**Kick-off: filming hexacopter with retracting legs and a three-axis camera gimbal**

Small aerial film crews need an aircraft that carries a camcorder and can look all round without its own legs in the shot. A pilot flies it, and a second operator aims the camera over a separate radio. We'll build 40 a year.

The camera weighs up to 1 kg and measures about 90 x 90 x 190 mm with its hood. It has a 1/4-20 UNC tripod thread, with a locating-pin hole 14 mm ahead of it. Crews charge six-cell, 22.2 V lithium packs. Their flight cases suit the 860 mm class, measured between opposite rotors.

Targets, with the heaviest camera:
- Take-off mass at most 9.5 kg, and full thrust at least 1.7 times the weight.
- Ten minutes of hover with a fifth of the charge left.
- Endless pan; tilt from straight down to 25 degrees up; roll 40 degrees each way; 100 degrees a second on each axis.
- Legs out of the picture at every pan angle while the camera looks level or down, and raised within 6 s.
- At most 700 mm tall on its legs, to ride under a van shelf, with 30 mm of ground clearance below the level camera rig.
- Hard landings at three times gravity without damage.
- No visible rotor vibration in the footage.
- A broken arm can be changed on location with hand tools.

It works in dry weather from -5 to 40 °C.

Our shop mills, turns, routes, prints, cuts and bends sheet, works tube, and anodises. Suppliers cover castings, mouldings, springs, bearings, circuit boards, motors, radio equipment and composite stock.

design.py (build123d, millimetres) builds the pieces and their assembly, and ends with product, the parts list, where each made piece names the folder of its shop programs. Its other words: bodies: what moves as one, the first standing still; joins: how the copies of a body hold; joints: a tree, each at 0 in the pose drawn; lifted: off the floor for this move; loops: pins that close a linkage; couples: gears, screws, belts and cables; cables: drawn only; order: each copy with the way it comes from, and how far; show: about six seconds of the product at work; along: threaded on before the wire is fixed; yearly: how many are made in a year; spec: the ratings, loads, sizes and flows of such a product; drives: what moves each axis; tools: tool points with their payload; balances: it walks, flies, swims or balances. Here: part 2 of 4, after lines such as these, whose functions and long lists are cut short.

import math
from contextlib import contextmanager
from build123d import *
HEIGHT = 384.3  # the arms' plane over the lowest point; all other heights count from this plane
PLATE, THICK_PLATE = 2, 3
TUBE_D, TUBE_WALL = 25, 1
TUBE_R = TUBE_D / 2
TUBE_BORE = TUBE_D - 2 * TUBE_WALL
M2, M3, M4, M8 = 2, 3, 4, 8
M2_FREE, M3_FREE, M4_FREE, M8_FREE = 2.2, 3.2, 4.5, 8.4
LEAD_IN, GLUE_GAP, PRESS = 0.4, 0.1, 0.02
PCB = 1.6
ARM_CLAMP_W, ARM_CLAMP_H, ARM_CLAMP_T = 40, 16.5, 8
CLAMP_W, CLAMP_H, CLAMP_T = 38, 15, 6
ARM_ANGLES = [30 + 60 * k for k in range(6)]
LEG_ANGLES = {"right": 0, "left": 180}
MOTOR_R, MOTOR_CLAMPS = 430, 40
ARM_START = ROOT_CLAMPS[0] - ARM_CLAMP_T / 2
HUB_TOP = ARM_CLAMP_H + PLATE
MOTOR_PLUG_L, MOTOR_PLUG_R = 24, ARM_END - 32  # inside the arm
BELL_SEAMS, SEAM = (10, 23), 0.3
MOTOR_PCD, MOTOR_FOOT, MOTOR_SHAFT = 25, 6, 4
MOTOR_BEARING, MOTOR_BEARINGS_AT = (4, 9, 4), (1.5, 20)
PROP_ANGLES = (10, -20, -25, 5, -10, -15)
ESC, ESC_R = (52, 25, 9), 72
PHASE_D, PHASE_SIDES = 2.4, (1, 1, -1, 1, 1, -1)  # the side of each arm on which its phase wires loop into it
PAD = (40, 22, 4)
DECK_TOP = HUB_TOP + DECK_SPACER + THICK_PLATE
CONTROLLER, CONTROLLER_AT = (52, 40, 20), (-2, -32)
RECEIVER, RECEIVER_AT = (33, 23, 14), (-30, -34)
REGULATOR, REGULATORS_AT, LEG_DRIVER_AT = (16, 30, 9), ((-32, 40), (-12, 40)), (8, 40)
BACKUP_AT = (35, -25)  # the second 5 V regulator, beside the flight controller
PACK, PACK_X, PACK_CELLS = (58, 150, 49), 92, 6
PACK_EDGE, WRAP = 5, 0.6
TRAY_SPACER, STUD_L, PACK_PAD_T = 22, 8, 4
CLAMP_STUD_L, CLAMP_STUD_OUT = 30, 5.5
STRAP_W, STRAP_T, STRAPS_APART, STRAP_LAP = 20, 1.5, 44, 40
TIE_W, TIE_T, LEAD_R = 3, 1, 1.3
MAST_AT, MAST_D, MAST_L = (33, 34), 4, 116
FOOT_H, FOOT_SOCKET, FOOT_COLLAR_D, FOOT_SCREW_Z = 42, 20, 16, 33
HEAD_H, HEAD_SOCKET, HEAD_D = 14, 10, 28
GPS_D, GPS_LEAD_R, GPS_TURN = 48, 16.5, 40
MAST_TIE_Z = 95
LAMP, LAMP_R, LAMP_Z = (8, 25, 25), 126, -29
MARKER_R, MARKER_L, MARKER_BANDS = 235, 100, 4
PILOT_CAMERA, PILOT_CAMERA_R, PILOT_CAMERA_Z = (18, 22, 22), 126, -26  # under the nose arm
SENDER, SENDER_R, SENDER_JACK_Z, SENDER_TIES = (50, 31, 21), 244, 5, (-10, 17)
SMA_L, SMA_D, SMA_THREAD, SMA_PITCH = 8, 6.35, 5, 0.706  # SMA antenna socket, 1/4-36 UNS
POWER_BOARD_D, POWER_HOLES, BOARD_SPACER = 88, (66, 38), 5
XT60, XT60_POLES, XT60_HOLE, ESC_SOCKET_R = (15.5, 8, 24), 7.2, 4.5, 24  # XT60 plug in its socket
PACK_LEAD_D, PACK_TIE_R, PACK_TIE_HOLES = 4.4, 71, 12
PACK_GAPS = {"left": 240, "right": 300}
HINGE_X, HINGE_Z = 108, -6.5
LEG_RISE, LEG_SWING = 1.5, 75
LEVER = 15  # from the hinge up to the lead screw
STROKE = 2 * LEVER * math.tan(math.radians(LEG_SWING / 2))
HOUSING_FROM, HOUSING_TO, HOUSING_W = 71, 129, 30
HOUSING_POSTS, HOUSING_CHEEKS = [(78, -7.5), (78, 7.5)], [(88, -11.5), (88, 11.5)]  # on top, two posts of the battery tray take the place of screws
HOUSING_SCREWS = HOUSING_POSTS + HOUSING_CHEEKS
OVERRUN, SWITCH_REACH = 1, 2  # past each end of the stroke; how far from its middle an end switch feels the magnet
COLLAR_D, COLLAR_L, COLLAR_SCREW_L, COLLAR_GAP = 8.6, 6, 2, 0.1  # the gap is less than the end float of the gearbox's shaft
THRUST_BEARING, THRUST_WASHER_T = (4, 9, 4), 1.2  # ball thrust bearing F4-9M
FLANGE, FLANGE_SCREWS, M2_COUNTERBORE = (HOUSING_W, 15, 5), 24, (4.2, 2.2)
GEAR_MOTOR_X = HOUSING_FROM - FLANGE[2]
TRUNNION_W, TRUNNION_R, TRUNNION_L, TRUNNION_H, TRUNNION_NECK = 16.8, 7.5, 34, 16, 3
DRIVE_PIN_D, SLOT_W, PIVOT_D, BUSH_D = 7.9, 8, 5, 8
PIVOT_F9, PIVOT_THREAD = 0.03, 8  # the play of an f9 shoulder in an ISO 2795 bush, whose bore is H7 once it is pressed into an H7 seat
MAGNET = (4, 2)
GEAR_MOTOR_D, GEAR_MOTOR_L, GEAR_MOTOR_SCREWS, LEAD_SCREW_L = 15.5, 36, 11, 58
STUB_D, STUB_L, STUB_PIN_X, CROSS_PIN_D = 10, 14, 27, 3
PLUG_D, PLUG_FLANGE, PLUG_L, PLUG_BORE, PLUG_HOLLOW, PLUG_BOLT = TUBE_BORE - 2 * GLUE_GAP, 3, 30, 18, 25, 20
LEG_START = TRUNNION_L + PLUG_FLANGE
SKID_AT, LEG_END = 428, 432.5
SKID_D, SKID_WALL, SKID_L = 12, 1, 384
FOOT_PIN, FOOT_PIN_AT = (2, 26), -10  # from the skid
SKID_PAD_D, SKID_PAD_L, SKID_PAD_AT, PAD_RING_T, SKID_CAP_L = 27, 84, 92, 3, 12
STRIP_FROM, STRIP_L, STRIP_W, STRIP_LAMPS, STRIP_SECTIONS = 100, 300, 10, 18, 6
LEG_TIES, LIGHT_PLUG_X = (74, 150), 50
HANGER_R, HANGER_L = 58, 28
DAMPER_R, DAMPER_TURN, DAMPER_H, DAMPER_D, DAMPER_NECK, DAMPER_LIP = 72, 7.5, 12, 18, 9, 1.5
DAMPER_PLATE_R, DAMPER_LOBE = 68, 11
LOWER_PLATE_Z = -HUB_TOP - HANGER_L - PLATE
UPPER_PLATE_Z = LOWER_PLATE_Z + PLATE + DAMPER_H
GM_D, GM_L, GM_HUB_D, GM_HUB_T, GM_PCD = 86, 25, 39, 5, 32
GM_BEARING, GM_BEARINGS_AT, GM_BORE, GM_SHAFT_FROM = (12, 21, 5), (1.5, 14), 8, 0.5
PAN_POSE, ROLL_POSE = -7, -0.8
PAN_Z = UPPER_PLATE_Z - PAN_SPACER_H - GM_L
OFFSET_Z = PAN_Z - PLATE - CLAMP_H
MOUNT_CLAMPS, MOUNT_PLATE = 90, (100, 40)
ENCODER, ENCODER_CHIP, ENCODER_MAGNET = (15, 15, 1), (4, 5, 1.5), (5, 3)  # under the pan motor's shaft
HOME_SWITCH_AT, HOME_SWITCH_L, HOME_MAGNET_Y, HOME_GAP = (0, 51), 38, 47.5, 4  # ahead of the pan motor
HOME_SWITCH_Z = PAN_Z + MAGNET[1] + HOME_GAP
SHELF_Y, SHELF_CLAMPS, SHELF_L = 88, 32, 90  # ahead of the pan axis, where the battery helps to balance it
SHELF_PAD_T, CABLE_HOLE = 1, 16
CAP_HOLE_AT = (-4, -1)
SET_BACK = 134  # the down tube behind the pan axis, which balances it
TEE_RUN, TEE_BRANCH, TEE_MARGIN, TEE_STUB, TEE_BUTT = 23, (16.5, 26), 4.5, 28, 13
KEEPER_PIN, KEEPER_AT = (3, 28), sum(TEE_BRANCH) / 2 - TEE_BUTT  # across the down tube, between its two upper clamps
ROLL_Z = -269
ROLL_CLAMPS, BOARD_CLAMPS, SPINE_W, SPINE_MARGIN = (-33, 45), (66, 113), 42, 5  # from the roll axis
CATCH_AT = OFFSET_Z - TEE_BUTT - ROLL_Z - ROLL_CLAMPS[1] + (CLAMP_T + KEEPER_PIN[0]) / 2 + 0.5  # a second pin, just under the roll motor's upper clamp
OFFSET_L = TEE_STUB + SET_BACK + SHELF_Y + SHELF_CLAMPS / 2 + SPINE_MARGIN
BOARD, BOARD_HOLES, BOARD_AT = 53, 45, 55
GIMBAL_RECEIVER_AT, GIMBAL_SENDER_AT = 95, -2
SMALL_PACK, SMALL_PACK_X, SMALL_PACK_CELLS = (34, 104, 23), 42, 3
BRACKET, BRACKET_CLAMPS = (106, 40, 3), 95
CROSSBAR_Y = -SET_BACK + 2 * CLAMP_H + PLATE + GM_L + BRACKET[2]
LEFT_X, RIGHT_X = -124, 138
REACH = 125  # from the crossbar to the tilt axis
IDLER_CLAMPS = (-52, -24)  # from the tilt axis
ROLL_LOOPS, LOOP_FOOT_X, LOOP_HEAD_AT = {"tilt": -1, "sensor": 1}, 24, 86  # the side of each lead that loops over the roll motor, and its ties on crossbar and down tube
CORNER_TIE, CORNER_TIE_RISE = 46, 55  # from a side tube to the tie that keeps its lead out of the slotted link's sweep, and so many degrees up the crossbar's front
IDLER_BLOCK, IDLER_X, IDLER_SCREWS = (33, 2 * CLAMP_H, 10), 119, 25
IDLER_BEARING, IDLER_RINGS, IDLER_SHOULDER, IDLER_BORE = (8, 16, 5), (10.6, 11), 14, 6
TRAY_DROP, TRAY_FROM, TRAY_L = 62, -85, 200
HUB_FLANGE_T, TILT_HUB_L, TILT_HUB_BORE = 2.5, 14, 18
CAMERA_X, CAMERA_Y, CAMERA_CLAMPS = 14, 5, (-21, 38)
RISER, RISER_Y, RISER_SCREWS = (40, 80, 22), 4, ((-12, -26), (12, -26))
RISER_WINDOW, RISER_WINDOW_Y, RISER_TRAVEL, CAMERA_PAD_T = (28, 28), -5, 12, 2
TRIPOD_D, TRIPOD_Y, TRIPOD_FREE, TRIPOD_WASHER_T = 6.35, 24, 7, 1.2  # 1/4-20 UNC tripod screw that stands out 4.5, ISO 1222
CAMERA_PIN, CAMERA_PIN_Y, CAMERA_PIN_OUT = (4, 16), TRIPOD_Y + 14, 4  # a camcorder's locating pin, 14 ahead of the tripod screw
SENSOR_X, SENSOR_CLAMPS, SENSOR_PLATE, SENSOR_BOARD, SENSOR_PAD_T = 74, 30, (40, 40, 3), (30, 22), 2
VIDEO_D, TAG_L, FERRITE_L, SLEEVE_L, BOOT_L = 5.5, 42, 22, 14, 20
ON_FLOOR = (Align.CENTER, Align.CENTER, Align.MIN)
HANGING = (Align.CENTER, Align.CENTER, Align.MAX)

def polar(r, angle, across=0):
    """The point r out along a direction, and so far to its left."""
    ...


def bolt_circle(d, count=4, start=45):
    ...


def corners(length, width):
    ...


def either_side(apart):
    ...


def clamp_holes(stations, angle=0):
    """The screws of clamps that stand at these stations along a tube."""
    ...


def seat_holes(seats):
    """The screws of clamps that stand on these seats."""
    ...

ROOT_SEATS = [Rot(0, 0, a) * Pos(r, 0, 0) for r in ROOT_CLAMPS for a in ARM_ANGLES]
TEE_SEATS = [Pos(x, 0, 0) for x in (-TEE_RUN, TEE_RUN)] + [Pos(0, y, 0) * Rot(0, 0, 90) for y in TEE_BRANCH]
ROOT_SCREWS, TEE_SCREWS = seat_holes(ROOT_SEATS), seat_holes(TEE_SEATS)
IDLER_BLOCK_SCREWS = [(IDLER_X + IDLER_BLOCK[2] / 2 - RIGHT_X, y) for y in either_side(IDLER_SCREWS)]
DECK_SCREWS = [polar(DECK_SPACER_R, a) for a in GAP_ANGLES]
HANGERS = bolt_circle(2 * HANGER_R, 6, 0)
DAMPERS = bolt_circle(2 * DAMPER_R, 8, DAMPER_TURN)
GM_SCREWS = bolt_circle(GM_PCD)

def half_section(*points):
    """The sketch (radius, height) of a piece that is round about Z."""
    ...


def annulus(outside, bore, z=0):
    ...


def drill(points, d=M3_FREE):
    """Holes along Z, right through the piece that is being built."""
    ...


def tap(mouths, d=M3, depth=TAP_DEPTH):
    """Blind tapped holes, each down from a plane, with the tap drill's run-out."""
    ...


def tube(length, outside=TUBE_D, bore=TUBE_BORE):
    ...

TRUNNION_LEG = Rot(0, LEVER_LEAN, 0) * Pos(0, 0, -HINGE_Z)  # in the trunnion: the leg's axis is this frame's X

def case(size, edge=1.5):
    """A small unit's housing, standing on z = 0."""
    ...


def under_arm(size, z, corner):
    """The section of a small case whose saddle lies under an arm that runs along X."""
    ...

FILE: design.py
def make_pilot_camera():
    """It looks along X."""
    with BuildPart() as camera:
        extrude(under_arm(PILOT_CAMERA, PILOT_CAMERA_Z, 2), PILOT_CAMERA[0] / 2, both=True)
        with Locations(Plane((PILOT_CAMERA[0] / 2, 0, PILOT_CAMERA_Z), z_dir=(1, 0, 0))):
            Cylinder(7, 12, align=ON_FLOOR)
    return camera.part


def make_status_lamp():
    with BuildPart() as lamp:
        extrude(under_arm(LAMP, LAMP_Z, 5), LAMP[0] / 2, both=True)
        with Locations(Plane((LAMP[0] / 2, 0, LAMP_Z), z_dir=(1, 0, 0))):
            Cone(3, 5, 1.5, align=HANGING, mode=Mode.SUBTRACT)
            Cylinder(2.2, 1.5, align=HANGING)
    return lamp.part


def make_light_strip():
    """Stuck along a tube that lies on X; the lamps look along Z."""
    with BuildPart() as strip:
        with BuildSketch(Plane.YZ):
            Circle(TUBE_R + 0.5)
            Circle(TUBE_R, mode=Mode.SUBTRACT)
            Rectangle(STRIP_W, TUBE_D, align=(Align.CENTER, Align.MIN), mode=Mode.INTERSECT)
        extrude(amount=STRIP_L)
        with Locations((STRIP_L / 2, 0, TUBE_R + 0.2)):
            with GridLocations(STRIP_L / STRIP_LAMPS, 1, STRIP_LAMPS, 1):
                Box(3.5, 2.8, 1.7, align=ON_FLOOR)
            with GridLocations(STRIP_L / STRIP_SECTIONS, 5, STRIP_SECTIONS - 1, 2):
                Box(4, 2, 0.6)  # solder pads at each cutting mark
        with Locations((STRIP_L / 2 + STRIP_L / STRIP_LAMPS / 2, 0, TUBE_R + 0.2)):
            with GridLocations(STRIP_L / STRIP_SECTIONS, 1, STRIP_SECTIONS, 1):
                Box(1.6, 3.2, 0.9, align=ON_FLOOR)  # a resistor to three lamps
    return strip.part


def make_video_sender():
    """The antenna's socket is at +X, the fan on top."""
    length, width, height = SENDER
    with BuildPart() as unit:
        add(case(SENDER, 1))
        with BuildSketch(Plane.XY.offset(height)):
            with Locations((9, 0)):
                with GridLocations(1, 3, 1, 7):
                    Rectangle(24, 1.5)
                Circle(11.5, mode=Mode.INTERSECT)
        extrude(amount=-1.5, mode=Mode.SUBTRACT)
        with Locations(*[(8, y, 8) for y in either_side(width)]):
            with GridLocations(5, 1, 5, 1):
                Box(2, 3, 5, mode=Mode.SUBTRACT)  # vents
        with Locations(*[(x, y, height) for x, y in corners(length - 7, width - 7) + [(-3, 3.5 - width / 2)]]):
            Cylinder(2.4, 1.2, align=HANGING, mode=Mode.SUBTRACT)
            Cylinder(1.8, 1.2, align=HANGING)  # the lid's sunk screws
        with Locations(Plane((length / 2, 0, SENDER_JACK_Z), z_dir=(1, 0, 0))):
            Cylinder(SMA_D / 2, SMA_THREAD, align=ON_FLOOR)
    return unit.part


def make_antenna_plug():
    with BuildPart() as plug:
        with BuildSketch():
            RegularPolygon(4, 6, major_radius=False)
        extrude(amount=SMA_L)
        Cylinder(SMA_D / 2, SMA_THREAD + 0.5, align=ON_FLOOR, mode=Mode.SUBTRACT)
    return plug.part


def antenna_dome():
    with BuildPart() as dome:
        revolve(half_section((0, 0), (4, 0), (4.8, 4.5), (18, 10), (18, 13), (15.5, 27), (0, 27)), Axis.Z)
        fillet(dome.edges().filter_by(GeomType.CIRCLE).sort_by(Axis.Z)[-1], 3)
    return dome.part


def make_straight_antenna():
    with BuildPart() as antenna:
        revolve(half_section((0, 0), (3.7, 0), (3.7, 17), (2.6, 18), (2.6, 31), (0, 31)), Axis.Z)
        with Locations((0, 0, 31)):
            add(antenna_dome())
    return antenna.part


def make_bent_antenna():
    straight, radius, angle = 21, 12, 65
    with BuildPart() as antenna:
        with BuildLine(Plane.XZ) as stem:
            Line((0, 0), (0, straight))
            CenterArc((radius, straight), radius, 180, -angle)
        with BuildSketch():
            Circle(2.2)
        sweep(path=stem.line)
        with Locations(Pos(radius, 0, straight) * Rot(0, angle, 0) * Pos(-radius, 0, -1)):
            add(antenna_dome())
    return antenna.part


def plug_pair(size):
    """A keyed two-pole power plug in its socket, along Z."""
    with BuildPart() as plug:
        with BuildSketch() as section:
            Rectangle(*size[:2])
            chamfer(section.vertices().group_by(Axis.X)[-1], size[1] / 3)
        extrude(amount=size[2] / 2, both=True)
        with Locations(*[(0, y, z) for y in either_side(size[1]) for z in either_side(size[2] / 2)]):
            Box(size[0] / 2, 1, size[2] / 4, mode=Mode.SUBTRACT)  # grips
    return plug.part


def make_flight_plug():
    return plug_pair((21, 10, 34))


def make_xt60_plug():
    return plug_pair(XT60)


def make_motor_plug():
    """A keyed three-pole plug in its socket, along Z."""
    with BuildPart() as plug:
        with BuildSketch() as section:
            RegularPolygon(9, 3)
            fillet(section.vertices(), 2.5)
        extrude(amount=MOTOR_PLUG_L / 2, both=True)
    return plug.part


def make_balance_plug():
    with BuildPart() as plug:
        Box(19.8, 4, 8, align=ON_FLOOR)
        with Locations((0, 0, 8)):
            with GridLocations(2.5, 1, 7, 1):
                Box(1.4, 2, 6, mode=Mode.SUBTRACT)
    return plug.part


def make_light_plug():
    return case((24, 7, 5), 0.6)


def make_ferrite():
    with BuildPart() as ferrite:
        Box(17, 17, FERRITE_L)
        fillet(ferrite.edges(), 2.5)
        drill([(0, 0)], 6.4)
    return ferrite.part


def make_cable_tag():
    """A label that is folded round a cable on Z."""
    with BuildPart() as tag:
        with BuildSketch():
            Circle(2.5)
            with Locations((0, -2.4)):
                Rectangle(16, 0.6)
            Circle(2, mode=Mode.SUBTRACT)
        extrude(amount=TAG_L / 2, both=True)
    return tag.part


def make_camera():
    """A camcorder with its lens hood, looking along Y."""
    lens_z = 48
    with BuildPart() as camera:
        with BuildSketch(Plane.XZ.offset(-52)) as section:
            Rectangle(72, 78, align=(Align.CENTER, Align.MIN))
            fillet(section.vertices().group_by(Axis.Y)[-1], 18)
            fillet(section.vertices().group_by(Axis.Y)[0], 6)
        extrude(amount=126)
        fillet(camera.edges().filter_by(Axis.Y, reverse=True), 4)
        with Locations((4, -80, 8)):
            add(case((34, 18, 44), 3))  # battery
        with Locations((-37, -8, 14)):
            add(case((8, 84, 48), 3))  # folded screen
        with Locations(Plane((0, 52, lens_z), z_dir=(0, 1, 0))):
            Cylinder(28, 20, align=ON_FLOOR)
        for wall, mode in ((0, Mode.ADD), (2, Mode.SUBTRACT)):
            for y, w, h in ((70 + wall, 68, 64), (98, 87, 78)):
                with BuildSketch(Plane.XZ.offset(-y)) as hood:
                    with Locations((0, lens_z)):
                        Rectangle(w - 2 * wall, h - 2 * wall)
                    chamfer(hood.vertices(), 16 - wall / 2)
            loft(mode=mode)
        with Locations((0, TRIPOD_Y - CAMERA_Y)):
            Cylinder(TRIPOD_D / 2, 7, align=ON_FLOOR, mode=Mode.SUBTRACT)
        with Locations((0, CAMERA_PIN_Y - CAMERA_Y)):
            Cylinder(M4_FREE / 2, CAMERA_PIN_OUT + 1, align=ON_FLOOR, mode=Mode.SUBTRACT)
    return camera.part


# ---------------------------------------------------------------- bought: rubber, straps, ties
def make_damper():
    """A hollow ball with a neck and a lip for each plate."""
    half, neck, lip = DAMPER_H / 2, DAMPER_NECK / 2, 7.5
    top = half + PLATE + DAMPER_LIP
    with BuildPart() as damper:
        with BuildSketch(Plane.XZ):
            with BuildLine():
                ThreePointArc((6, -half), (DAMPER_D / 2, 0), (6, half))
                ThreePointArc((2.5, 1 - half), (6, 0), (2.5, half - 1))
                for s in (1, -1):
                    Polyline(*[(r, s * z) for r, z in ((6, half), (neck, half), (neck, half + PLATE), (lip, half + PLATE), (lip - 1, top), (2.5, top), (2.5, half - 1))])
            make_face()
        revolve(axis=Axis.Z)
    return damper.part


def make_skid_pad():
    ribs, r = 6, SKID_PAD_D / 2
    rib = SKID_PAD_L / ribs
    with BuildPart() as pad:
        crest = [p for k in range(ribs) for p in ((r - 1, k * rib), (r, k * rib + 1.5), (r, (k + 1) * rib - 1.5))]
        revolve(half_section((SKID_D / 2, 0), *crest, (r - 1, SKID_PAD_L), (SKID_D / 2, SKID_PAD_L)), Axis.Z)
    return pad.part


def make_pad_ring():
    return tube(PAD_RING_T, SKID_PAD_D - 2, SKID_D)


def make_skid_cap():
    with BuildPart() as cap:
        with Locations((0, 0, -SKID_CAP_L)):
            Cylinder(SKID_D / 2 + 2, SKID_CAP_L + 5, align=ON_FLOOR)
        fillet(cap.edges().sort_by(Axis.Z)[-1], 5)
        Cylinder(SKID_D / 2, SKID_CAP_L, align=HANGING, mode=Mode.SUBTRACT)
    return cap.part


def make_tube_cap():
    """Two ribs are squeezed in the tube's bore."""
    r = TUBE_BORE / 2
    ribs = [corner for z in (-9, -5) for corner in ((r, z), (r + 0.3, z + 2), (r, z + 2.3))]
    with BuildPart() as cap:
        revolve(half_section((0, -2), (r - 1.5, -2), (r - 1.5, -10), (r - 0.5, -10), *ribs, (r, 0), (14.2, 0), (14.2, 2), (13.2, 3), (r, 3), (r - 1.5, -0.5), (0, -0.5)), Axis.Z)
    return cap.part


def make_cable_cap():
    with BuildPart() as cap:
        add(make_tube_cap())
        drill([CAP_HOLE_AT], 9)
    return cap.part


def make_ferrite_bead():
    with BuildPart() as bead:
        Cylinder(5, 20)
        fillet(bead.edges().filter_by(GeomType.CIRCLE), 1.5)
        drill([(0, 0)], 4.4)
    return bead.part


def make_video_plug():
    with BuildPart() as plug:
        revolve(half_section((0, -12), (3.3, -12), (3.3, -4), (2.4, 0), (2.4, 6), (3.5, 8), (3.5, 12), (0, 12)), Axis.Z)
    return plug.part


def make_cable_sleeve():
    with BuildPart() as sleeve:
        revolve(half_section((VIDEO_D / 2, 0), (4.5, 0), (3.3, SLEEVE_L), (VIDEO_D / 2, SLEEVE_L)), Axis.Z)
    return sleeve.part


def make_cable_boot():
    with BuildPart() as boot:
        revolve(half_section((VIDEO_D / 2, 0), (5.5, 0), (7, 1.5), (7, 7), (6, 7.5), (6, 9.5), (7, 10), (7, 14), (4.5, BOOT_L), (VIDEO_D / 2, BOOT_L)), Axis.Z)
    return boot.part


def make_tail_marker():
    with BuildPart() as marker:
        extrude(annulus(TUBE_D + 1.2, TUBE_D), MARKER_L)
        for k in range(1, MARKER_BANDS):
            extrude(annulus(TUBE_D + 2, TUBE_D + 1.2 - 2 * SEAM, k * MARKER_L / MARKER_BANDS), 1, both=True, mode=Mode.SUBTRACT)
    return marker.part


def band(around, thickness):
    """The sketch of a strap or tie that is drawn tight round an outline."""
    with BuildSketch() as loop:
        add(around)
        offset(amount=thickness)
        add(around, mode=Mode.SUBTRACT)
    return loop.sketch


def strap(width, height):
    with BuildSketch() as load:
        Rectangle(width, height, align=(Align.CENTER, Align.MIN))
        fillet(load.vertices().group_by(Axis.Y)[-1], PACK_EDGE)
    with BuildPart() as piece:
        extrude(Plane.XZ * band(load.sketch, STRAP_T), STRAP_W / 2, both=True)
    return piece.part


def make_flight_strap():
    height = THICK_PLATE + PACK_PAD_T + PACK[2]
    with BuildPart() as piece:
        add(strap(PACK[0], height))
        with Locations((0, 0, height + STRAP_T)):
            Box(STRAP_LAP, STRAP_W, STRAP_T, align=ON_FLOOR)  # the hooked end, folded back
    return piece.part


def make_gimbal_strap():
    return strap(SMALL_PACK[0], PLATE + SHELF_PAD_T + SMALL_PACK[2])


def make_buckle():
    with BuildPart() as buckle:
        with BuildSketch():
            RectangleRounded(16, STRAP_W + 6, 3)
            with GridLocations(7, 1, 2, 1):
                Rectangle(3, STRAP_W + 1, mode=Mode.SUBTRACT)
        extrude(amount=3)
    return buckle.part


def cable_tie(around, head_at):
    with BuildPart() as tie:
        extrude(band(around, TIE_T), TIE_W / 2, both=True)
        with Locations(head_at):
            Box(4, 4.5, 4.5, align=(Align.MIN, Align.CENTER, Align.CENTER))
    return tie.part


def make_leg_tie():
    """Round a leg and the light strip, which lies toward Y."""
    with BuildSketch() as load:
        Circle(TUBE_R + 0.5)
        Rectangle(STRIP_W, TUBE_D, align=(Align.CENTER, Align.MIN), mode=Mode.INTERSECT)
        Circle(TUBE_R)
    with BuildPart() as tie:
        Cylinder(TUBE_R + TIE_T, TIE_W)
        with Locations((0, -TUBE_R - 2)):
            Box(4.5, 4, 4.5)
        extrude(load.sketch, TIE_W, both=True, mode=Mode.SUBTRACT)
    return tie.part


def lead_tie(r):
    """Round a tube or rod on Z and a lead that lies along it toward X."""
    leave = math.degrees(math.acos((r - LEAD_R) / (r + LEAD_R)))
    over = [(r + LEAD_R + x, y) for x, y in (polar(LEAD_R, a) for a in (-leave, 0, leave))]
    under = [polar(r, a) for a in (leave, 180, -leave)]
    with BuildSketch() as load:
        with BuildLine():
            for arc, other in ((over, under), (under, over)):
                ThreePointArc(*arc)
                Line(arc[-1], other[0])
        make_face()
    return cable_tie(load.sketch, (over[1][0] + TIE_T / 2, 0))


def make_lead_tie():
    return lead_tie(TUBE_R)


def make_mast_tie():
    return lead_tie(MAST_D / 2)


def make_pack_lead_tie():
    """Through the bottom plate and over a pack's two leads, which lie toward X; it keeps a tug off their solder."""
    height = PLATE + PACK_LEAD_D
    with BuildSketch() as load:
        Rectangle(height, 2 * PACK_LEAD_D, align=(Align.MIN, Align.CENTER))
        fillet(load.vertices().group_by(Axis.X)[-1], PACK_LEAD_D / 2)
    return cable_tie(load.sketch, (height + TIE_T / 2, 0))


def make_phase_tie():
    with BuildSketch() as load:
        SlotOverall(3 * PHASE_D, PHASE_D)
    return cable_tie(load.sketch, (1.5 * PHASE_D + TIE_T / 2, 0))


def sender_tie(shoulder, shoulder_x, far_x):
    """Round a tube on Z and a sender toward X; it leaves the tube for shoulders so far to each side."""
    leave = math.degrees(math.atan2(shoulder, shoulder_x) + math.acos(TUBE_R / math.hypot(shoulder, shoulder_x)))
    side = [(far_x, SENDER[1] / 2), (shoulder_x + PLATE, shoulder), (shoulder_x, shoulder), polar(TUBE_R, leave)]
    with BuildSketch() as load:
        with BuildLine():
            run = Polyline(*[(x, -y) for x, y in side[::-1]], *side)
            ThreePointArc(run @ 1, (-TUBE_R, 0), run @ 0)
        make_face()
    return cable_tie(load.sketch, (far_x + TIE_T / 2, 2 - SENDER[1] / 2))


def make_arm_sender_tie():
    return sender_tie(SENDER[1] / 2, TUBE_R, TUBE_R + SENDER[2])


def make_gimbal_sender_tie():
    return sender_tie(SPINE_W / 2, CLAMP_H, CLAMP_H + PLATE + SENDER[2])


def make_safety_tie():
    """Through a damper and round the rims of both plates."""
    with BuildSketch() as load:
        RectangleRounded(DAMPER_LOBE, DAMPER_H + 2 * (PLATE + DAMPER_LIP), 1.5, align=(Align.MIN, Align.CENTER))
    return cable_tie(load.sketch, (DAMPER_LOBE + TIE_T / 2, 0))


# ---------------------------------------------------------------- bought: standard parts
def hexagon(across_flats, z=0):
    with BuildSketch(Plane.XY.offset(z)) as section:
        RegularPolygon(across_flats / 2, 6, major_radius=False)
    return section.sketch


def make_button_screw(d, length):
    """ISO 7380."""
    head, height, key = {M3: (5.7, 1.65, 2), M4: (7.6, 2.2, 2.5)}[d]
    with BuildPart() as screw:
        revolve(half_section((0, -length), (d / 2 - 0.35, -length), (d / 2, 0.35 - length), (d / 2, 0), (head / 2, 0), (head / 2, 0.2 * height),
                             (0.4 * head, 0.65 * height), (0.23 * head, height), (0, height)), Axis.Z)
        extrude(hexagon(key, height), -0.6 * height, mode=Mode.SUBTRACT)
    return screw.part


def make_cap_screw(d, length):
    """ISO 4762, and its inch fellow."""
    head, key = {M2: (3.8, 1.5), M3: (5.5, 2.5), TRIPOD_D: (9.5, 4.76)}[d]
    with BuildPart() as screw:
        revolve(half_section((0, -length), (0.38 * d, -length), (d / 2, 0.12 * d - length), (d / 2, 0), (head / 2, 0), (head / 2, 0.9 * d),
                             (head / 2 - 0.1 * d, d), (0, d)), Axis.Z)
        extrude(hexagon(key, d), -0.55 * d, mode=Mode.SUBTRACT)
    return screw.part


def make_pivot_screw():
    """A shoulder screw, after ISO 7379."""
    shoulder, tip = (PIVOT_D - PIVOT_F9) / 2, -HOUSING_W - PIVOT_THREAD
    with BuildPart() as screw:
        revolve(half_section((0, tip), (M4 / 2 - LEAD_IN, tip), (M4 / 2, tip + LEAD_IN), (M4 / 2, -HOUSING_W), (shoulder, -HOUSING_W), (shoulder, 0),
                             (4.5, 0), (4.5, 3.6), (4.1, 4), (0, 4)), Axis.Z)
        extrude(hexagon(2.5, 4), -2.4, mode=Mode.SUBTRACT)
    return screw.part


def make_set_screw(d, length):
    """ISO 4026."""
    key, depth = {M2: (0.9, 0.8), M3: (1.5, 1.5)}[d]
    with BuildPart() as screw:
        Cylinder(d / 2, length, align=HANGING)
        chamfer(screw.edges().sort_by(Axis.Z)[0], 0.12 * d)
        extrude(hexagon(key), -depth, mode=Mode.SUBTRACT)
    return screw.part


def make_locknut(d):
    """ISO 10511."""
    flats, body, height = {M3: (5.5, 2.4, 4), M4: (7, 3.2, 5)}[d]
    with BuildPart() as nut:
        extrude(hexagon(flats), body)
        with Locations((0, 0, body)):
            Cone(0.47 * flats, 0.4 * flats, height - body, align=ON_FLOOR)
        drill([(0, 0)], d)
    return nut.part


def make_switch_nut():
    with BuildPart() as nut:
        extrude(hexagon(13), 4)
        drill([(0, 0)], M8)
    return nut.part


def make_spacer(length):
    with BuildPart() as spacer:
        extrude(hexagon(5.5), length)
        drill([(0, 0)], M3)
    return spacer.part


def make_tray_spacer():
    with BuildPart() as spacer:
        extrude(hexagon(5.5), TRAY_SPACER)
        Cylinder(M3 / 2, STUD_L, align=HANGING)
        tap([Plane.XY.offset(TRAY_SPACER)])
    return spacer.part


def make_dowel(d, length):
    with BuildPart() as pin:
        Cylinder(d / 2, length, align=ON_FLOOR)
        chamfer(pin.edges().filter_by(GeomType.CIRCLE), d / 10)
    return pin.part


def make_spring_pin(d, length):
    """ISO 8752, as it sits in its hole."""
    with BuildPart() as pin:
        extrude(annulus(d + PRESS, 0.6 * d), length / 2, both=True)
        chamfer(pin.edges().filter_by(GeomType.CIRCLE).group_by(SortBy.RADIUS)[-1], d / 10)
        Box(d, d / 10, length, align=(Align.MIN, Align.CENTER, Align.CENTER), mode=Mode.SUBTRACT)
    return pin.part


def make_encoder_magnet():
    with BuildPart() as magnet:
        Cylinder(ENCODER_MAGNET[0] / 2, ENCODER_MAGNET[1], align=ON_FLOOR)
    return magnet.part


def make_magnet():
    with BuildPart() as magnet:
        Cylinder(MAGNET[0] / 2, MAGNET[1], align=ON_FLOOR)
    return magnet.part


def make_board_spacer():
    return tube(BOARD_SPACER, 6, M3_FREE)


def make_pivot_bush():
    return tube(16, BUSH_D + PRESS, PIVOT_D)


def make_thrust_washer():
    """The thrust bearing's grooved washer that turns with the screw."""
    return tube(THRUST_WASHER_T, THRUST_BEARING[1] - 0.2, THRUST_BEARING[0] + 0.04)


def make_thrust_race():
    """Its other washer, with the balls in their cage."""
    return tube(THRUST_BEARING[2] - THRUST_WASHER_T, THRUST_BEARING[1], THRUST_BEARING[0] + 0.2)


def make_camera_washer():
    return tube(TRIPOD_WASHER_T, 16, 7.1)


def make_idler_inner_ring():
    return tube(IDLER_BEARING[2], IDLER_RINGS[0], IDLER_BEARING[0])


def make_idler_outer_ring():
    return tube(IDLER_BEARING[2], IDLER_BEARING[1], IDLER_RINGS[1])


# ---------------------------------------------------------------- frames
AIRFRAME = Pos(0, 0, HEIGHT)
ARMS = [AIRFRAME * Rot(0, 0, a) for a in ARM_ANGLES]
NOSE_ARM, SENDER_ARM, TAIL_ARM = 1, 2, 4
SIDES = {side: AIRFRAME * Rot(0, 0, a) for side, a in LEG_ANGLES.items()}
TRUNNIONS = {side: frame * Pos(HINGE_X, 0, HINGE_Z) * Rot(0, -LEG_SWING / 2, 0) for side, frame in SIDES.items()}
LEGS = {side: frame * TRUNNION_LEG for side, frame in TRUNNIONS.items()}
PAN = AIRFRAME * Rot(0, 0, PAN_POSE)
ROLL = PAN * Pos(0, CROSSBAR_Y, ROLL_Z) * Rot(0, ROLL_POSE, 0)
TILT = ROLL * Pos(0, REACH, 0)
TRAY = TILT * Pos(0, 0, -TRAY_DROP)

HERE, FLIP, QUARTER = Pos(0, 0, 0), Rot(180, 0, 0), Rot(0, 0, 90)
Z_TO_X, Z_TO_Y, Z_AFT = Rot(0, 90, 0), Rot(-90, 0, 0), Rot(90, 0, 0)
UP, DOWN, RIGHT, LEFT, FORE, AFT = (0, 0, 1), (0, 0, -1), (1, 0, 0), (-1, 0, 0), (0, 1, 0), (0, -1, 0)

SPINE = PAN * Pos(0, -SET_BACK, ROLL_Z) * Z_AFT  # on the down tube at the roll axis: Y up, Z aft
SPINE_FOOT = SPINE * Pos(0, ROLL_CLAMPS[0] - SPINE_MARGIN, 0) * Z_AFT
GIMBAL_BOARD = SPINE * Pos(0, BOARD_AT, CLAMP_H + PLATE + BOARD_SPACER)
SENSOR_MOUNT = TRAY * Pos(SENSOR_X, 0, 0) * FLIP
SENSOR = SENSOR_MOUNT * Pos(0, 0, CLAMP_H + SENSOR_PLATE[2] + SENSOR_PAD_T)
CAMERA = TRAY * Pos(CAMERA_X, CAMERA_Y, CLAMP_H + PLATE + RISER[2] + CAMERA_PAD_T)
POWER_BOARD_Z = BOARD_SPACER - ARM_CLAMP_H
GPS_Z = DECK_TOP + FOOT_H - FOOT_SOCKET + MAST_L - HEAD_SOCKET + HEAD_H
MAST_TIE = AIRFRAME * Pos(*MAST_AT, MAST_TIE_Z) * Rot(0, 0, 180)
ROLL_CORNERS = {name: ROLL * Pos(x, 0, 0) for name, x in zip(ROLL_LOOPS, (LEFT_X, RIGHT_X))}

LEAD_TIES = {"pan": ("pan link", PAN * Pos(0, -76, OFFSET_Z) * Z_TO_Y), "encoder": ("pan link", PAN * Pos(0, -66, OFFSET_Z) * Z_TO_Y * Rot(0, 0, 40)),
             "tilt": ("roll link", ROLL * Pos(LEFT_X, 48, 0) * Z_TO_Y), "sensor": ("roll link", ROLL * Pos(RIGHT_X, 48, 0) * Z_TO_Y * Rot(0, 0, 180)),
             **{f"{name} corner": ("roll link", ROLL_CORNERS[name] * Plane((-s * CORNER_TIE, 0, 0), x_dir=(0, *polar(1, CORNER_TIE_RISE)), z_dir=(s, 0, 0)).location) for name, s in ROLL_LOOPS.items()},
             **{f"{name} loop foot": ("roll link", ROLL * Plane((s * LOOP_FOOT_X, 0, 0), x_dir=FORE, z_dir=(s, 0, 0)).location) for name, s in ROLL_LOOPS.items()},
             **{f"{name} loop head": ("pan link", SPINE * Plane((0, LOOP_HEAD_AT + s * TIE_W, 0), x_dir=(s, 0, 0), z_dir=FORE).location) for name, s in ROLL_LOOPS.items()}}

# What hangs on its leads
PHASE_TIES = [arm * Plane((119, s * 32, 4), x_dir=(1, 0.3 * s, 0), z_dir=(-0.3, s, -0.9)).location for arm, s in zip(ARMS, PHASE_SIDES)]
FLIGHT_PLUGS = {"left": Pos(-53, 38, 62) * Z_AFT * QUARTER, "right": Pos(53, 38, 52) * Z_AFT * QUARTER}
BALANCE_PLUGS = {"left": Pos(-116, 70, 115) * Rot(0, -35, 0), "right": Pos(95, 70, 121) * Rot(0, -12, 0)}
GIMBAL_PLUG = Pos(53, -14, -149) * Rot(0, 12, 0)
FERRITE = Pos(-39, -SET_BACK - 56, -109) * Rot(0, 55, 0)
SLEEVE = FERRITE * Pos(0, 0, -FERRITE_L / 2 - 3) * Rot(0, 155, 0)
BOOT = FERRITE * Pos(0, 0, FERRITE_L / 2 + 3) * Rot(-12, 15, 0)
VIDEO_PLUG = Pos(33, 26, -110) * Rot(0, 102, 0)
BEAD = Pos(67, 29, -96) * Rot(0, 36, 0)
TAG = Pos(84, 34, -30) * Rot(0, 22, 0)

# ---------------------------------------------------------------- the copies, their joins and their order
# Every thread without a locknut is wetted with thread locker, except the camera's, which has a nylon patch, the antennas', which stay dry, and the drive pins', which are greased.
# Clamp screws run freely in tapped aluminium and get 0.4 N m. That is 670 N a screw, and a motor mount slips at 13 N m.
# Under pads, radios, regulators, switches, lamps and small plugs, "glue" is double-sided tape, which peels off for a change
PLACES, BODIES, JOINS, ORDER = {}, {"frame": []}, [], []
benches = [ORDER]


def point(frame, at=(0, 0, 0)):
    return [round(v, 4) for v in (frame * Pos(*at)).position]


def heading(frame, way):
    return [round(v, 6) for v in ((frame * Pos(*way)).position - frame.position).normalized()]


def spots(points, z, turn=HERE):
    return [Pos(x, y, z) * turn for x, y in points]


def copy(piece, body, place):
    PLACES.setdefault(piece, []).append(place)
    name = f"{piece}-{len(PLACES[piece])}"
    BODIES.setdefault(body, []).append(name)
    return name


def step(names, frame, way=UP, travel=50):
    """One step of the order; way is a direction in the frame, or how a band is put on."""
    benches[-1].append({"put": names, "in_place": way} if isinstance(way, str) else {"put": names, "from": heading(frame, way), "travel": travel})
    return names


def put(piece, body, frame, places=(HERE,), way=UP, travel=50):
    return step([copy(piece, body, frame * place) for place in places], frame, way, travel)


def join(these, those, how):
    """Joins them in pairs, or all of these to a single one."""
    JOINS.extend([a, b, how] for a, b in zip(these, those * len(these) if len(those) == 1 else those))
    return these


@contextmanager
def aside(name, frame, way=UP, travel=60):
    """What is put inside is built on the bench, and then goes in as one."""
    benches.append([])
    yield
    ORDER.append({"group": name, "steps": benches.pop()})
    step(["@" + name], frame, way, travel)


def put_motor(kind, bearings_at, frame, fixed, turning, bell_turn=0, way=UP):
    bell = frame * Rot(0, 0, bell_turn)
    return step([copy(f"{kind} base", fixed, frame), copy(f"{kind} stator", fixed, frame), *[copy(f"{kind} bearing", fixed, frame * Pos(0, 0, z)) for z in bearings_at],
                 *[copy(f"{kind} {part}", turning, bell) for part in ("bell", "magnets", "shaft")]], frame, way)


def bolt_board(body, frame, holes):
    """Bolts a board on its nylon spacers through the plate under it."""
    put("Screw M3x14", body, frame, spots(holes, PCB))
    put("Locknut", body, frame, spots(holes, -BOARD_SPACER - PLATE, FLIP), DOWN)


def put_pack(kind, body, frame, size, under, straps_at, buckle_side, shelf):
    """A pack that lies on the frame's origin, strapped to what is so thick under it."""
    wrap, _ = step([copy(f"{kind} pack {part}", body, frame * Pos(0, 0, size[2] / 2)) for part in ("wrap", "cells")], frame, FORE, 160)
    for y in straps_at:
        buckle = Pos(buckle_side * (size[0] / 2 + STRAP_T), y, size[2] - 16) * Rot(0, 90 * buckle_side, 0)
        loop = put(f"{kind} strap", body, frame, [Pos(0, y, -under)], "wound")
        join([wrap, shelf], loop, "tie")  # closed by hook and loop
        join(put("Buckle", body, frame * buckle, travel=10), loop, "sew")


def put_sender(body, frame, carrier, tie, tube_z, antenna):
    """A video sender on the frame's origin, tied to the tube that runs along X under it."""
    sender = put("Video sender", body, frame)
    ties = put(tie, body, frame, [Pos(x, 0, tube_z) * Rot(0, -90, 0) * FLIP for x in SENDER_TIES], "tied")
    join(join(ties, sender, "tie"), carrier, "tie")
    jack = frame * Pos(SENDER[0] / 2, 0, SENDER_JACK_Z) * Z_TO_X * Rot(0, 0, 180)
    step([copy(f"{antenna} plug", body, jack), copy(antenna, body, jack * Pos(0, 0, SMA_L))], jack, UP, 12)


def tie_lead(name, carrier):
    join(put("Lead tie", *LEAD_TIES[name], way="tied"), carrier, "tie")

def build_retract(side):
    frame, trunnion_at, leg_at, leg = SIDES[side], TRUNNIONS[side], LEGS[side], f"{side} leg"
    screw_z = HINGE_Z + LEVER
    pin_at = frame * Pos(HINGE_X - STROKE / 2, 0, screw_z) * Z_TO_Y
    motor_at = frame * Pos(GEAR_MOTOR_X, 0, screw_z) * Z_TO_X * QUARTER
    collar_at = motor_at * Pos(0, 0, FLANGE[2] + COLLAR_GAP)
    pivot_at = frame * Pos(HINGE_X, 0, HINGE_Z) * Z_AFT
    with aside(f"{side} retract", frame):
        housing = put("Retract housing", "frame", frame)
        pin = put("Drive pin", f"{side} nut", pin_at)
        join(put("Magnet", f"{side} nut", pin_at, [Pos(0, 0, (HOUSING_W - 1) / 2 - MAGNET[1])]), pin, "glue")
        with aside(f"{side} gear motor", motor_at, DOWN):
            step([copy("Leg motor", "frame", motor_at), copy("Lead screw", f"{side} screw", motor_at)], motor_at)
            put("Motor flange", "frame", motor_at, travel=70)
            put("Screw M2x6", "frame", motor_at, spots(bolt_circle(GEAR_MOTOR_SCREWS, 2, 0), FLANGE[2] - M2_COUNTERBORE[1]), travel=70)
            # The collar is run up to a feeler on the flange, with the gearbox's shaft in the middle of its float, and locked
            put("Thrust collar", f"{side} screw", collar_at, travel=60)
            put("Collar screw", f"{side} screw", collar_at * Pos(0, M4 / 2 + COLLAR_SCREW_L, COLLAR_L / 2) * Z_TO_Y, travel=15)
            step([copy("Thrust washer", f"{side} screw", collar_at * Pos(0, 0, COLLAR_L)),
                  copy("Thrust race", "frame", collar_at * Pos(0, 0, COLLAR_L + THRUST_WASHER_T))], collar_at, travel=60)
        put("Cap screw M3x12", "frame", motor_at, spots(bolt_circle(FLANGE_SCREWS, 2, 0), 0, FLIP), DOWN)
        with aside(f"{side} trunnion", trunnion_at, DOWN):
            trunnion = put("Trunnion", leg, trunnion_at)
            join(put("Pivot bush", leg, trunnion_at * Z_TO_Y, [Pos(0, 0, -8)]), trunnion, "press")
            plug = put("Leg plug", leg, leg_at * Pos(TRUNNION_L, 0, 0) * Z_TO_X)
            join(put("Cross pin", leg, leg_at * Pos(STUB_PIN_X, -8, 0) * Z_TO_Y), trunnion, "press")
        put("Pivot screw", "frame", pivot_at, [Pos(0, 0, HOUSING_W / 2)])
        put("Pivot nut", "frame", pivot_at * FLIP, [Pos(0, 0, HOUSING_W / 2)])
        # Each end switch is slid along the cheek until it trips at the end of the stroke, and then fixed
        join(put("End switch", "frame", frame * Pos(HINGE_X, HOUSING_W / 2, screw_z) * Z_TO_Y, [Pos(x, 0, 0) for x in either_side(STROKE + 2 * SWITCH_REACH)]), housing, "glue")
    put("Screw M3x8", "frame", frame, spots(HOUSING_SCREWS, -HUB_TOP, FLIP), DOWN)
    return plug


def build_hub():
    bottom = put("Bottom plate", "frame", AIRFRAME, [Pos(0, 0, -HUB_TOP)])
    put("Hanger spacer", "frame", AIRFRAME, spots(HANGERS, -HUB_TOP - HANGER_L), DOWN)
    put("Screw M3x8", "frame", AIRFRAME, spots(HANGERS, -ARM_CLAMP_H))
    # The sockets and the two pack leads are soldered to the board on the bench; all else plugs in through the top plate's opening
    board_at = AIRFRAME * Pos(0, 0, POWER_BOARD_Z)
    put("Board spacer", "frame", board_at, spots(corners(*POWER_HOLES), -BOARD_SPACER))
    with aside("power board", board_at):
        board = put("Power board", "frame", board_at)
        join(put("Controller plug", "frame", board_at, [Rot(0, 0, a) * Pos(ESC_SOCKET_R, 0, PCB + XT60[2] / 2) * Rot(0, 0, -90) for a in ARM_ANGLES]), board, "solder")
    bolt_board("frame", board_at, corners(*POWER_HOLES))
    join(put("Pack lead tie", "frame", AIRFRAME, [Rot(0, 0, a) * Pos(PACK_TIE_R, 0, -HUB_TOP) * Rot(0, -90, 0) for a in PACK_GAPS.values()], "tied"), bottom, "tie")
    plugs = {side: build_retract(side) for side in SIDES}
    lower = put("Arm saddle", "frame", AIRFRAME, [seat * FLIP for seat in ROOT_SEATS])
    put("Screw M3x10", "frame", AIRFRAME, spots(ROOT_SCREWS, -HUB_TOP, FLIP), DOWN)
    arms = put("Arm", "frame", AIRFRAME, [Rot(0, 0, a) * Pos(ARM_START, 0, 0) * Z_TO_X for a in ARM_ANGLES])
    join(lower + put("Arm clamp", "frame", AIRFRAME, ROOT_SEATS), arms * 4, "clamp")
    with aside("hub lid", AIRFRAME):
        top = put("Top plate", "frame", AIRFRAME, [Pos(0, 0, ARM_CLAMP_H)])
        put("Deck spacer", "frame", AIRFRAME, spots(DECK_SCREWS, HUB_TOP))
        put("Screw M3x8", "frame", AIRFRAME, spots(DECK_SCREWS, ARM_CLAMP_H, FLIP), DOWN)
    for frame in SIDES.values():
        put("Screw M3x8", "frame", frame, spots(HOUSING_CHEEKS, HUB_TOP))
        put("Tray spacer", "frame", frame, spots(HOUSING_POSTS, HUB_TOP))
    # Two long screws through the top plate draw each clamp shut; under the battery trays a stud takes the place of one, and the post is its nut
    posts = [p for p in ROOT_SCREWS if abs(p[0]) > PACK_X]
    put("Cap screw M3x25", "frame", AIRFRAME, spots([p for p in ROOT_SCREWS if p not in posts], HUB_TOP))
    put("Clamp stud", "frame", AIRFRAME, spots(posts, HUB_TOP + CLAMP_STUD_OUT - CLAMP_STUD_L))
    put("Tray post", "frame", AIRFRAME, spots(posts, HUB_TOP))
    seats = [Rot(0, 0, a) * Pos(ESC_R, 0, HUB_TOP) for a in ARM_ANGLES]
    pads = join(put("Foam pad", "frame", AIRFRAME, seats), top, "glue")
    join(put("Speed controller", "frame", AIRFRAME, [seat * Pos(0, 0, PAD[2]) for seat in seats]), pads, "glue")
    return arms, plugs


def build_arm_ends(arms):
    join(put("Tail marker", "frame", ARMS[TAIL_ARM] * Pos(MARKER_R, 0, 0) * Z_TO_X, travel=230), [arms[TAIL_ARM]], "glue")
    for arm in ARMS:
        put("Motor plug", "frame", arm * Pos(MOTOR_PLUG_R, 0, 0) * Z_TO_X, travel=60)
    put("Phase tie", "frame", HERE, PHASE_TIES, "tied")
    seats = along_x(either_side(MOTOR_CLAMPS))
    for k, arm in enumerate(ARMS):
        end = arm * Pos(MOTOR_R, 0, 0)
        with aside(f"motor mount {k + 1}", end):
            put("Motor plate", "frame", end, [Pos(0, 0, ARM_CLAMP_H)])
            saddles = put("Arm saddle", "frame", end, seats, DOWN)
            put("Screw M3x8", "frame", end, spots(seat_holes(seats), HUB_TOP))
            put_motor("Motor", MOTOR_BEARINGS_AT, end * Pos(0, 0, HUB_TOP), "frame", f"rotor {k + 1}", PROP_ANGLES[k] - ARM_ANGLES[k])
            put("Screw M3x6", "frame", end, spots(bolt_circle(MOTOR_PCD), ARM_CLAMP_H, FLIP), DOWN)
        # Each motor plate is set level with the hub before its clamps are drawn shut
        join(saddles + put("Arm clamp", "frame", end, [seat * FLIP for seat in seats], DOWN), [arms[k]], "clamp")
        put("Cap screw M3x25", "frame", end, spots(seat_holes(seats), -ARM_CLAMP_H, FLIP), DOWN)


def build_avionics(arms):
    top, mast_at = AIRFRAME * Pos(0, 0, DECK_TOP), AIRFRAME * Pos(*MAST_AT, 0)
    with aside("deck", top):
        deck = put("Deck", "frame", top, [Pos(0, 0, -THICK_PLATE)])
        put("Mast foot", "frame", mast_at, [Pos(0, 0, DECK_TOP)])
        put("Screw M4x8", "frame", top, spots([MAST_AT], -THICK_PLATE, FLIP), DOWN)
    put("Screw M3x8", "frame", top, spots(DECK_SCREWS, 0))
    pad = join(put("Foam pad", "frame", top, spots([CONTROLLER_AT], 0)), deck, "glue")
    join(put("Flight controller", "frame", top, spots([CONTROLLER_AT], PAD[2])), pad, "glue")
    join(put("Receiver", "frame", top, spots([RECEIVER_AT], RECEIVER[1] / 2, Rot(0, 0, -90) * Z_AFT)), deck, "glue")
    for piece, at in zip(("Regulator 5 V", "Regulator 12 V", "Leg driver", "Regulator 5 V"), (*REGULATORS_AT, LEG_DRIVER_AT, BACKUP_AT)):
        join(put(piece, "frame", top, spots([at], 0)), deck, "glue")
    mast = put("Mast", "frame", mast_at, [Pos(0, 0, DECK_TOP + FOOT_H - FOOT_SOCKET)])
    put("Set screw", "frame", mast_at * Pos(0, FOOT_COLLAR_D / 2, DECK_TOP + FOOT_SCREW_Z) * Z_TO_Y)
    head = join(put("Mast head", "frame", mast_at, [Pos(0, 0, GPS_Z - HEAD_H)]), mast, "glue")
    plate = join(put("GPS plate", "frame", mast_at, [Pos(0, 0, GPS_Z) * Rot(0, 0, GPS_TURN)]), head, "glue")
    join(put("GPS", "frame", mast_at, [Pos(0, 0, GPS_Z + PLATE)]), plate, "glue")
    join(put("Mast tie", "frame", MAST_TIE, way="tied"), mast, "tie")
    join(put("Status lamp", "frame", ARMS[TAIL_ARM], [Pos(LAMP_R, 0, 0)], DOWN), [arms[TAIL_ARM]], "glue")
    join(put("Pilot camera", "frame", ARMS[NOSE_ARM], [Pos(PILOT_CAMERA_R, 0, 0)], DOWN), [arms[NOSE_ARM]], "glue")
    put_sender("frame", ARMS[SENDER_ARM] * Pos(SENDER_R, 0, -TUBE_R) * FLIP, [arms[SENDER_ARM]], "Arm sender tie", -TUBE_R, "Bent antenna")


def build_leg(side, plug):
    frame, leg = LEGS[side], f"{side} leg"
    foot = frame * Pos(SKID_AT, 0, 0)
    back = Z_AFT if side == "right" else Z_TO_Y
    with aside(leg, frame, RIGHT):
        strut = put("Leg", leg, frame * Pos(LEG_START, 0, 0) * Z_TO_X)
        eye = join(put("Skid plug", leg, foot * Z_TO_X), strut, "glue")
        skid = join(put("Skid", leg, foot * Z_TO_Y, travel=220), eye, "glue")
        join(put("Foot pin", leg, foot, [Pos(FOOT_PIN_AT, 0, TUBE_R - FOOT_PIN[1] / 2)], DOWN), eye, "press")
        for end in (foot * Z_TO_Y, foot * Z_AFT):
            for piece, z in (("Pad ring", SKID_PAD_AT - PAD_RING_T), ("Skid pad", SKID_PAD_AT), ("Pad ring", SKID_PAD_AT + SKID_PAD_L), ("Skid cap", SKID_L / 2)):
                join(put(piece, leg, end, [Pos(0, 0, z)], travel=110), skid, "glue")
        join(put("Light strip", leg, frame * Pos(STRIP_FROM, 0, 0) * back), strut, "glue")
        join(put("Light plug", leg, frame * Pos(LIGHT_PLUG_X, 0, -TUBE_R) * FLIP), strut, "glue")
        join(put("Leg tie", leg, frame * back, [Pos(x, 0, 0) * Z_TO_X * QUARTER for x in LEG_TIES], "tied"), strut, "tie")
    join(strut, plug, "glue")
    bolt = frame * Pos(LEG_START + PLUG_BOLT, 0, 0) * back
    put("Screw M3x30", leg, bolt, [Pos(0, 0, TUBE_R)], travel=32)
    put("Locknut", leg, bolt * FLIP, [Pos(0, 0, TUBE_R)], travel=10)


def build_damped_mount():
    with aside("damped mount", AIRFRAME, DOWN):
        lower = put("Lower damper plate", "frame", AIRFRAME, [Pos(0, 0, LOWER_PLATE_Z)])
        put("Home switch", "frame", AIRFRAME, spots([HOME_SWITCH_AT], HOME_SWITCH_Z))
        put("Switch nut", "frame", AIRFRAME, spots([HOME_SWITCH_AT], LOWER_PLATE_Z + PLATE))
        put("Switch nut", "frame", AIRFRAME, spots([HOME_SWITCH_AT], LOWER_PLATE_Z, FLIP), DOWN)
        middle = UPPER_PLATE_Z - DAMPER_H / 2
        dampers = put("Soft damper", "frame", AIRFRAME, spots(DAMPERS[::2], middle)) + put("Firm damper", "frame", AIRFRAME, spots(DAMPERS[1::2], middle))
        upper = put("Upper damper plate", "frame", AIRFRAME, [Pos(0, 0, UPPER_PLATE_Z)])
        join(join(dampers, lower, "snap"), upper, "snap")
        loops = [Rot(0, 0, DAMPER_TURN + a) * Pos(DAMPER_R, 0, middle) * Z_AFT for a in (90, 270)]
        join(put("Safety tie", "frame", AIRFRAME, loops, "tied"), upper, "tie")
        put("Pan spacer", "frame", AIRFRAME, [Pos(0, 0, PAN_Z + GM_L)], DOWN)
        shaft = put_motor("Gimbal motor", GM_BEARINGS_AT, PAN * Pos(0, 0, PAN_Z), "pan link", "frame", -PAN_POSE, DOWN)[-1:]
        # Magnet and holder are bonded with epoxy, flush with the shaft's end
        shaft_end = AIRFRAME * Pos(0, 0, PAN_Z + GM_SHAFT_FROM)
        holder = join(put("Magnet holder", "frame", shaft_end, [FLIP], DOWN), shaft, "glue")
        join(put("Encoder magnet", "frame", shaft_end, way=DOWN), holder, "glue")
        put("Screw M3x25", "frame", AIRFRAME, spots(GM_SCREWS, UPPER_PLATE_Z + PLATE))
    put("Screw M3x8", "frame", AIRFRAME, spots(HANGERS, LOWER_PLATE_Z, FLIP), DOWN)


def put_saddle(piece, body, frame, seats, plate_at=HERE, thick=PLATE):
    """A plate that lies toward +Z of a tube, with the tapped halves of its clamps screwed to it."""
    plate = put(piece, body, frame, [Pos(0, 0, CLAMP_H) * plate_at])
    halves = put("Tapped clamp", body, frame, seats, DOWN)
    put("Screw M3x8" if thick == PLATE else "Screw M3x10", body, frame, [seat * p for seat in seats for p in spots(clamp_holes([0]), CLAMP_H + thick)])
    return plate, halves


def close_clamps(body, frame, seats, saddles, tubes):
    """The plain halves come from the far side of the tube, and their screws draw them to the saddle."""
    join(saddles + put("Plain clamp", body, frame, [seat * FLIP for seat in seats], DOWN, 20), tubes, "clamp")
    put("Screw M3x22", body, frame, [seat * p for seat in seats for p in spots(clamp_holes([0]), -CLAMP_H, FLIP)], DOWN, 25)


def open_tee(name, body, frame):
    """One plate of a tee with the tapped halves of its clamps: the run lies along X, the branch along Y."""
    with aside(name, frame, DOWN, 30):
        put("Tee plate", body, frame, [Pos(0, 0, -CLAMP_H - PLATE)])
        saddles = put("Tapped clamp", body, frame, [seat * FLIP for seat in TEE_SEATS])
        put("Screw M3x8", body, frame, spots(TEE_SCREWS, -CLAMP_H - PLATE, FLIP), DOWN)
    return saddles


def close_tee(body, frame, saddles, run, branch):
    """Long screws pass through the other plate and the plain halves."""
    join(saddles + put("Plain clamp", body, frame, TEE_SEATS), (run * 2 + branch * 2) * 2, "clamp")
    put("Tee plate", body, frame, [Pos(0, 0, CLAMP_H)])
    put("Screw M3x25", body, frame, spots(TEE_SCREWS, CLAMP_H + PLATE))


def along_x(stations):
    return [Pos(x, 0, 0) for x in stations]


def along_y(stations):
    return [Pos(0, y, 0) * QUARTER for y in stations]


def build_pan_link():
    body, head, seats = "pan link", PAN * Pos(0, 0, OFFSET_Z), along_y(either_side(MOUNT_CLAMPS))
    with aside("pan saddle", head, DOWN):
        plate, saddles = put_saddle("Mount plate", body, head, seats, QUARTER)
        join(put("Pan encoder", body, head, [Pos(0, 0, CLAMP_H)], DOWN), plate, "glue")
        join(put("Magnet", body, head, [Pos(0, HOME_MAGNET_Y, CLAMP_H + PLATE)]), plate, "glue")
    put("Screw M3x6", body, head, spots(GM_SCREWS, CLAMP_H, FLIP), DOWN)
    tail = head * Pos(0, -SET_BACK - TEE_STUB, 0)
    with aside("offset arm", head, DOWN):
        offset_tube = put("Offset tube", body, tail * Z_TO_Y)
        under, shelf_seats = head * Pos(0, SHELF_Y, 0) * FLIP, along_y(either_side(SHELF_CLAMPS))
        with aside("battery shelf", under):
            shelf, hooks = put_saddle("Battery shelf", body, under, shelf_seats)
        close_clamps(body, under, shelf_seats, hooks, offset_tube)
    close_clamps(body, head, seats, saddles, offset_tube)
    elbow = head * Plane((0, -SET_BACK, 0), x_dir=FORE, z_dir=LEFT).location
    saddles, butt = open_tee("elbow", body, elbow), elbow * Pos(0, TEE_BUTT, 0) * Z_TO_Y
    # One pin's ends lie over the tee's lower clamp, the other's under the roll motor's upper clamp, so that the camera hangs on more than friction
    with aside("pinned down tube", elbow, UP, 40):
        down_tube = put("Down tube", body, butt)
        join(put("Keeper pin", body, butt, [Pos(0, 0, z) * Z_TO_Y for z in (KEEPER_AT, CATCH_AT)], FORE), down_tube, "press")
    close_tee(body, elbow, saddles, offset_tube, down_tube)
    join(put("Cable cap", body, tail * Z_AFT), offset_tube, "press")
    join(put("Tube cap", body, tail * Pos(0, OFFSET_L, 0) * Z_TO_Y), offset_tube, "press")
    join(put("Cable cap", body, SPINE_FOOT), down_tube, "press")  # keeps the video cable off the tube's edge
    for name in ("pan", "encoder"):
        tie_lead(name, offset_tube)

    front, seats = SPINE * Rot(0, 180, 0), along_y(ROLL_CLAMPS)
    with aside("roll drive", front):
        _, saddles = put_saddle("Roll plate", body, front, seats)
        put_motor("Gimbal motor", GM_BEARINGS_AT, front * Pos(0, 0, CLAMP_H + PLATE), body, "roll link", ROLL_POSE)
        put("Screw M3x6", body, front, spots(GM_SCREWS, CLAMP_H, FLIP), DOWN)
    close_clamps(body, front, seats, saddles, down_tube)

    back, seats = SPINE * Pos(0, 0, CLAMP_H + PLATE), along_y(BOARD_CLAMPS)
    with aside("gimbal electronics", SPINE):
        plate, saddles = put_saddle("Board plate", body, SPINE, seats)
        put("Board spacer", body, GIMBAL_BOARD, spots(corners(BOARD_HOLES, BOARD_HOLES), -BOARD_SPACER))
        put("Gimbal board", body, GIMBAL_BOARD)
        bolt_board(body, GIMBAL_BOARD, corners(BOARD_HOLES, BOARD_HOLES))
    close_clamps(body, SPINE, seats, saddles, down_tube)
    join(put("Receiver", body, back, [Pos(0, GIMBAL_RECEIVER_AT, 0)]), plate, "glue")
    put_sender(body, back * Pos(0, GIMBAL_SENDER_AT, 0) * Rot(0, 0, -90), down_tube, "Gimbal sender tie", -CLAMP_H - PLATE, "Straight antenna")
    for name in ROLL_LOOPS:
        tie_lead(f"{name} loop head", down_tube)
    return shelf[0]


def build_roll_link():
    body, middle, seats = "roll link", ROLL * Z_AFT, along_x(either_side(BRACKET_CLAMPS))
    with aside("roll saddle", middle, DOWN):
        _, saddles = put_saddle("Roll bracket", body, middle, seats, thick=BRACKET[2])
    put("Screw M3x8", body, middle, spots(GM_SCREWS, CLAMP_H, FLIP), DOWN)
    crossbar = put("Crossbar", body, ROLL, [Pos(LEFT_X + TEE_BUTT, 0, 0) * Z_TO_X], FORE)
    close_clamps(body, middle, seats, saddles, crossbar)
    side_tubes = []
    for name, piece, x, turn in (("left corner", "Motor side tube", LEFT_X, -90), ("right corner", "Idler side tube", RIGHT_X, 90)):
        corner, tail = ROLL * Pos(x, 0, 0) * Rot(0, 0, turn), ROLL * Pos(x, -TEE_STUB, 0)
        saddles = open_tee(name, body, corner)
        side_tubes.append(step([copy(piece, body, tail * Z_TO_Y)], corner, UP, 30))
        close_tee(body, corner, saddles, side_tubes[-1], crossbar)
        join(put("Tube cap", body, tail * Z_AFT), side_tubes[-1], "press")

    left, seats = ROLL * Plane((LEFT_X, REACH, 0), x_dir=FORE, z_dir=RIGHT).location, along_x(either_side(MOUNT_CLAMPS))
    with aside("tilt drive", left):
        stator = left * Pos(0, 0, CLAMP_H + PLATE)
        _, saddles = put_saddle("Mount plate", body, left, seats)
        put_motor("Gimbal motor", GM_BEARINGS_AT, stator, body, "cradle")
        put("Screw M3x6", body, stator, spots(GM_SCREWS, -PLATE, FLIP), DOWN)
        hub = put("Tilt hub", "cradle", stator, [Pos(0, 0, GM_L)])
        put("Screw M3x6", "cradle", stator, spots(GM_SCREWS, GM_L + HUB_FLANGE_T))
    close_clamps(body, left, seats, saddles, side_tubes[0])

    right, seats = ROLL * Pos(RIGHT_X, REACH, 0), along_y(IDLER_CLAMPS)
    idler = ROLL * Plane((IDLER_X, REACH, 0), x_dir=FORE, z_dir=RIGHT).location
    with aside("idler", right):
        _, saddles = put_saddle("Idler plate", body, right, seats)
        with aside("idler bearing", right, DOWN):
            block = put("Idler block", body, idler * FLIP)
            rings = step([copy("Idler outer ring", body, idler), copy("Idler inner ring", "cradle", idler)], idler, DOWN)
            stub = put("Idler stub", "cradle", idler, way=DOWN)
            join(rings, block + stub, "press")
        put("Screw M3x8", body, right, spots(IDLER_BLOCK_SCREWS, CLAMP_H + PLATE))
    close_clamps(body, right, seats, saddles, side_tubes[1])
    for name, side_tube in zip(ROLL_LOOPS, side_tubes):
        tie_lead(name, side_tube)
        tie_lead(f"{name} corner", crossbar)
        tie_lead(f"{name} loop foot", crossbar)
    return hub + stub
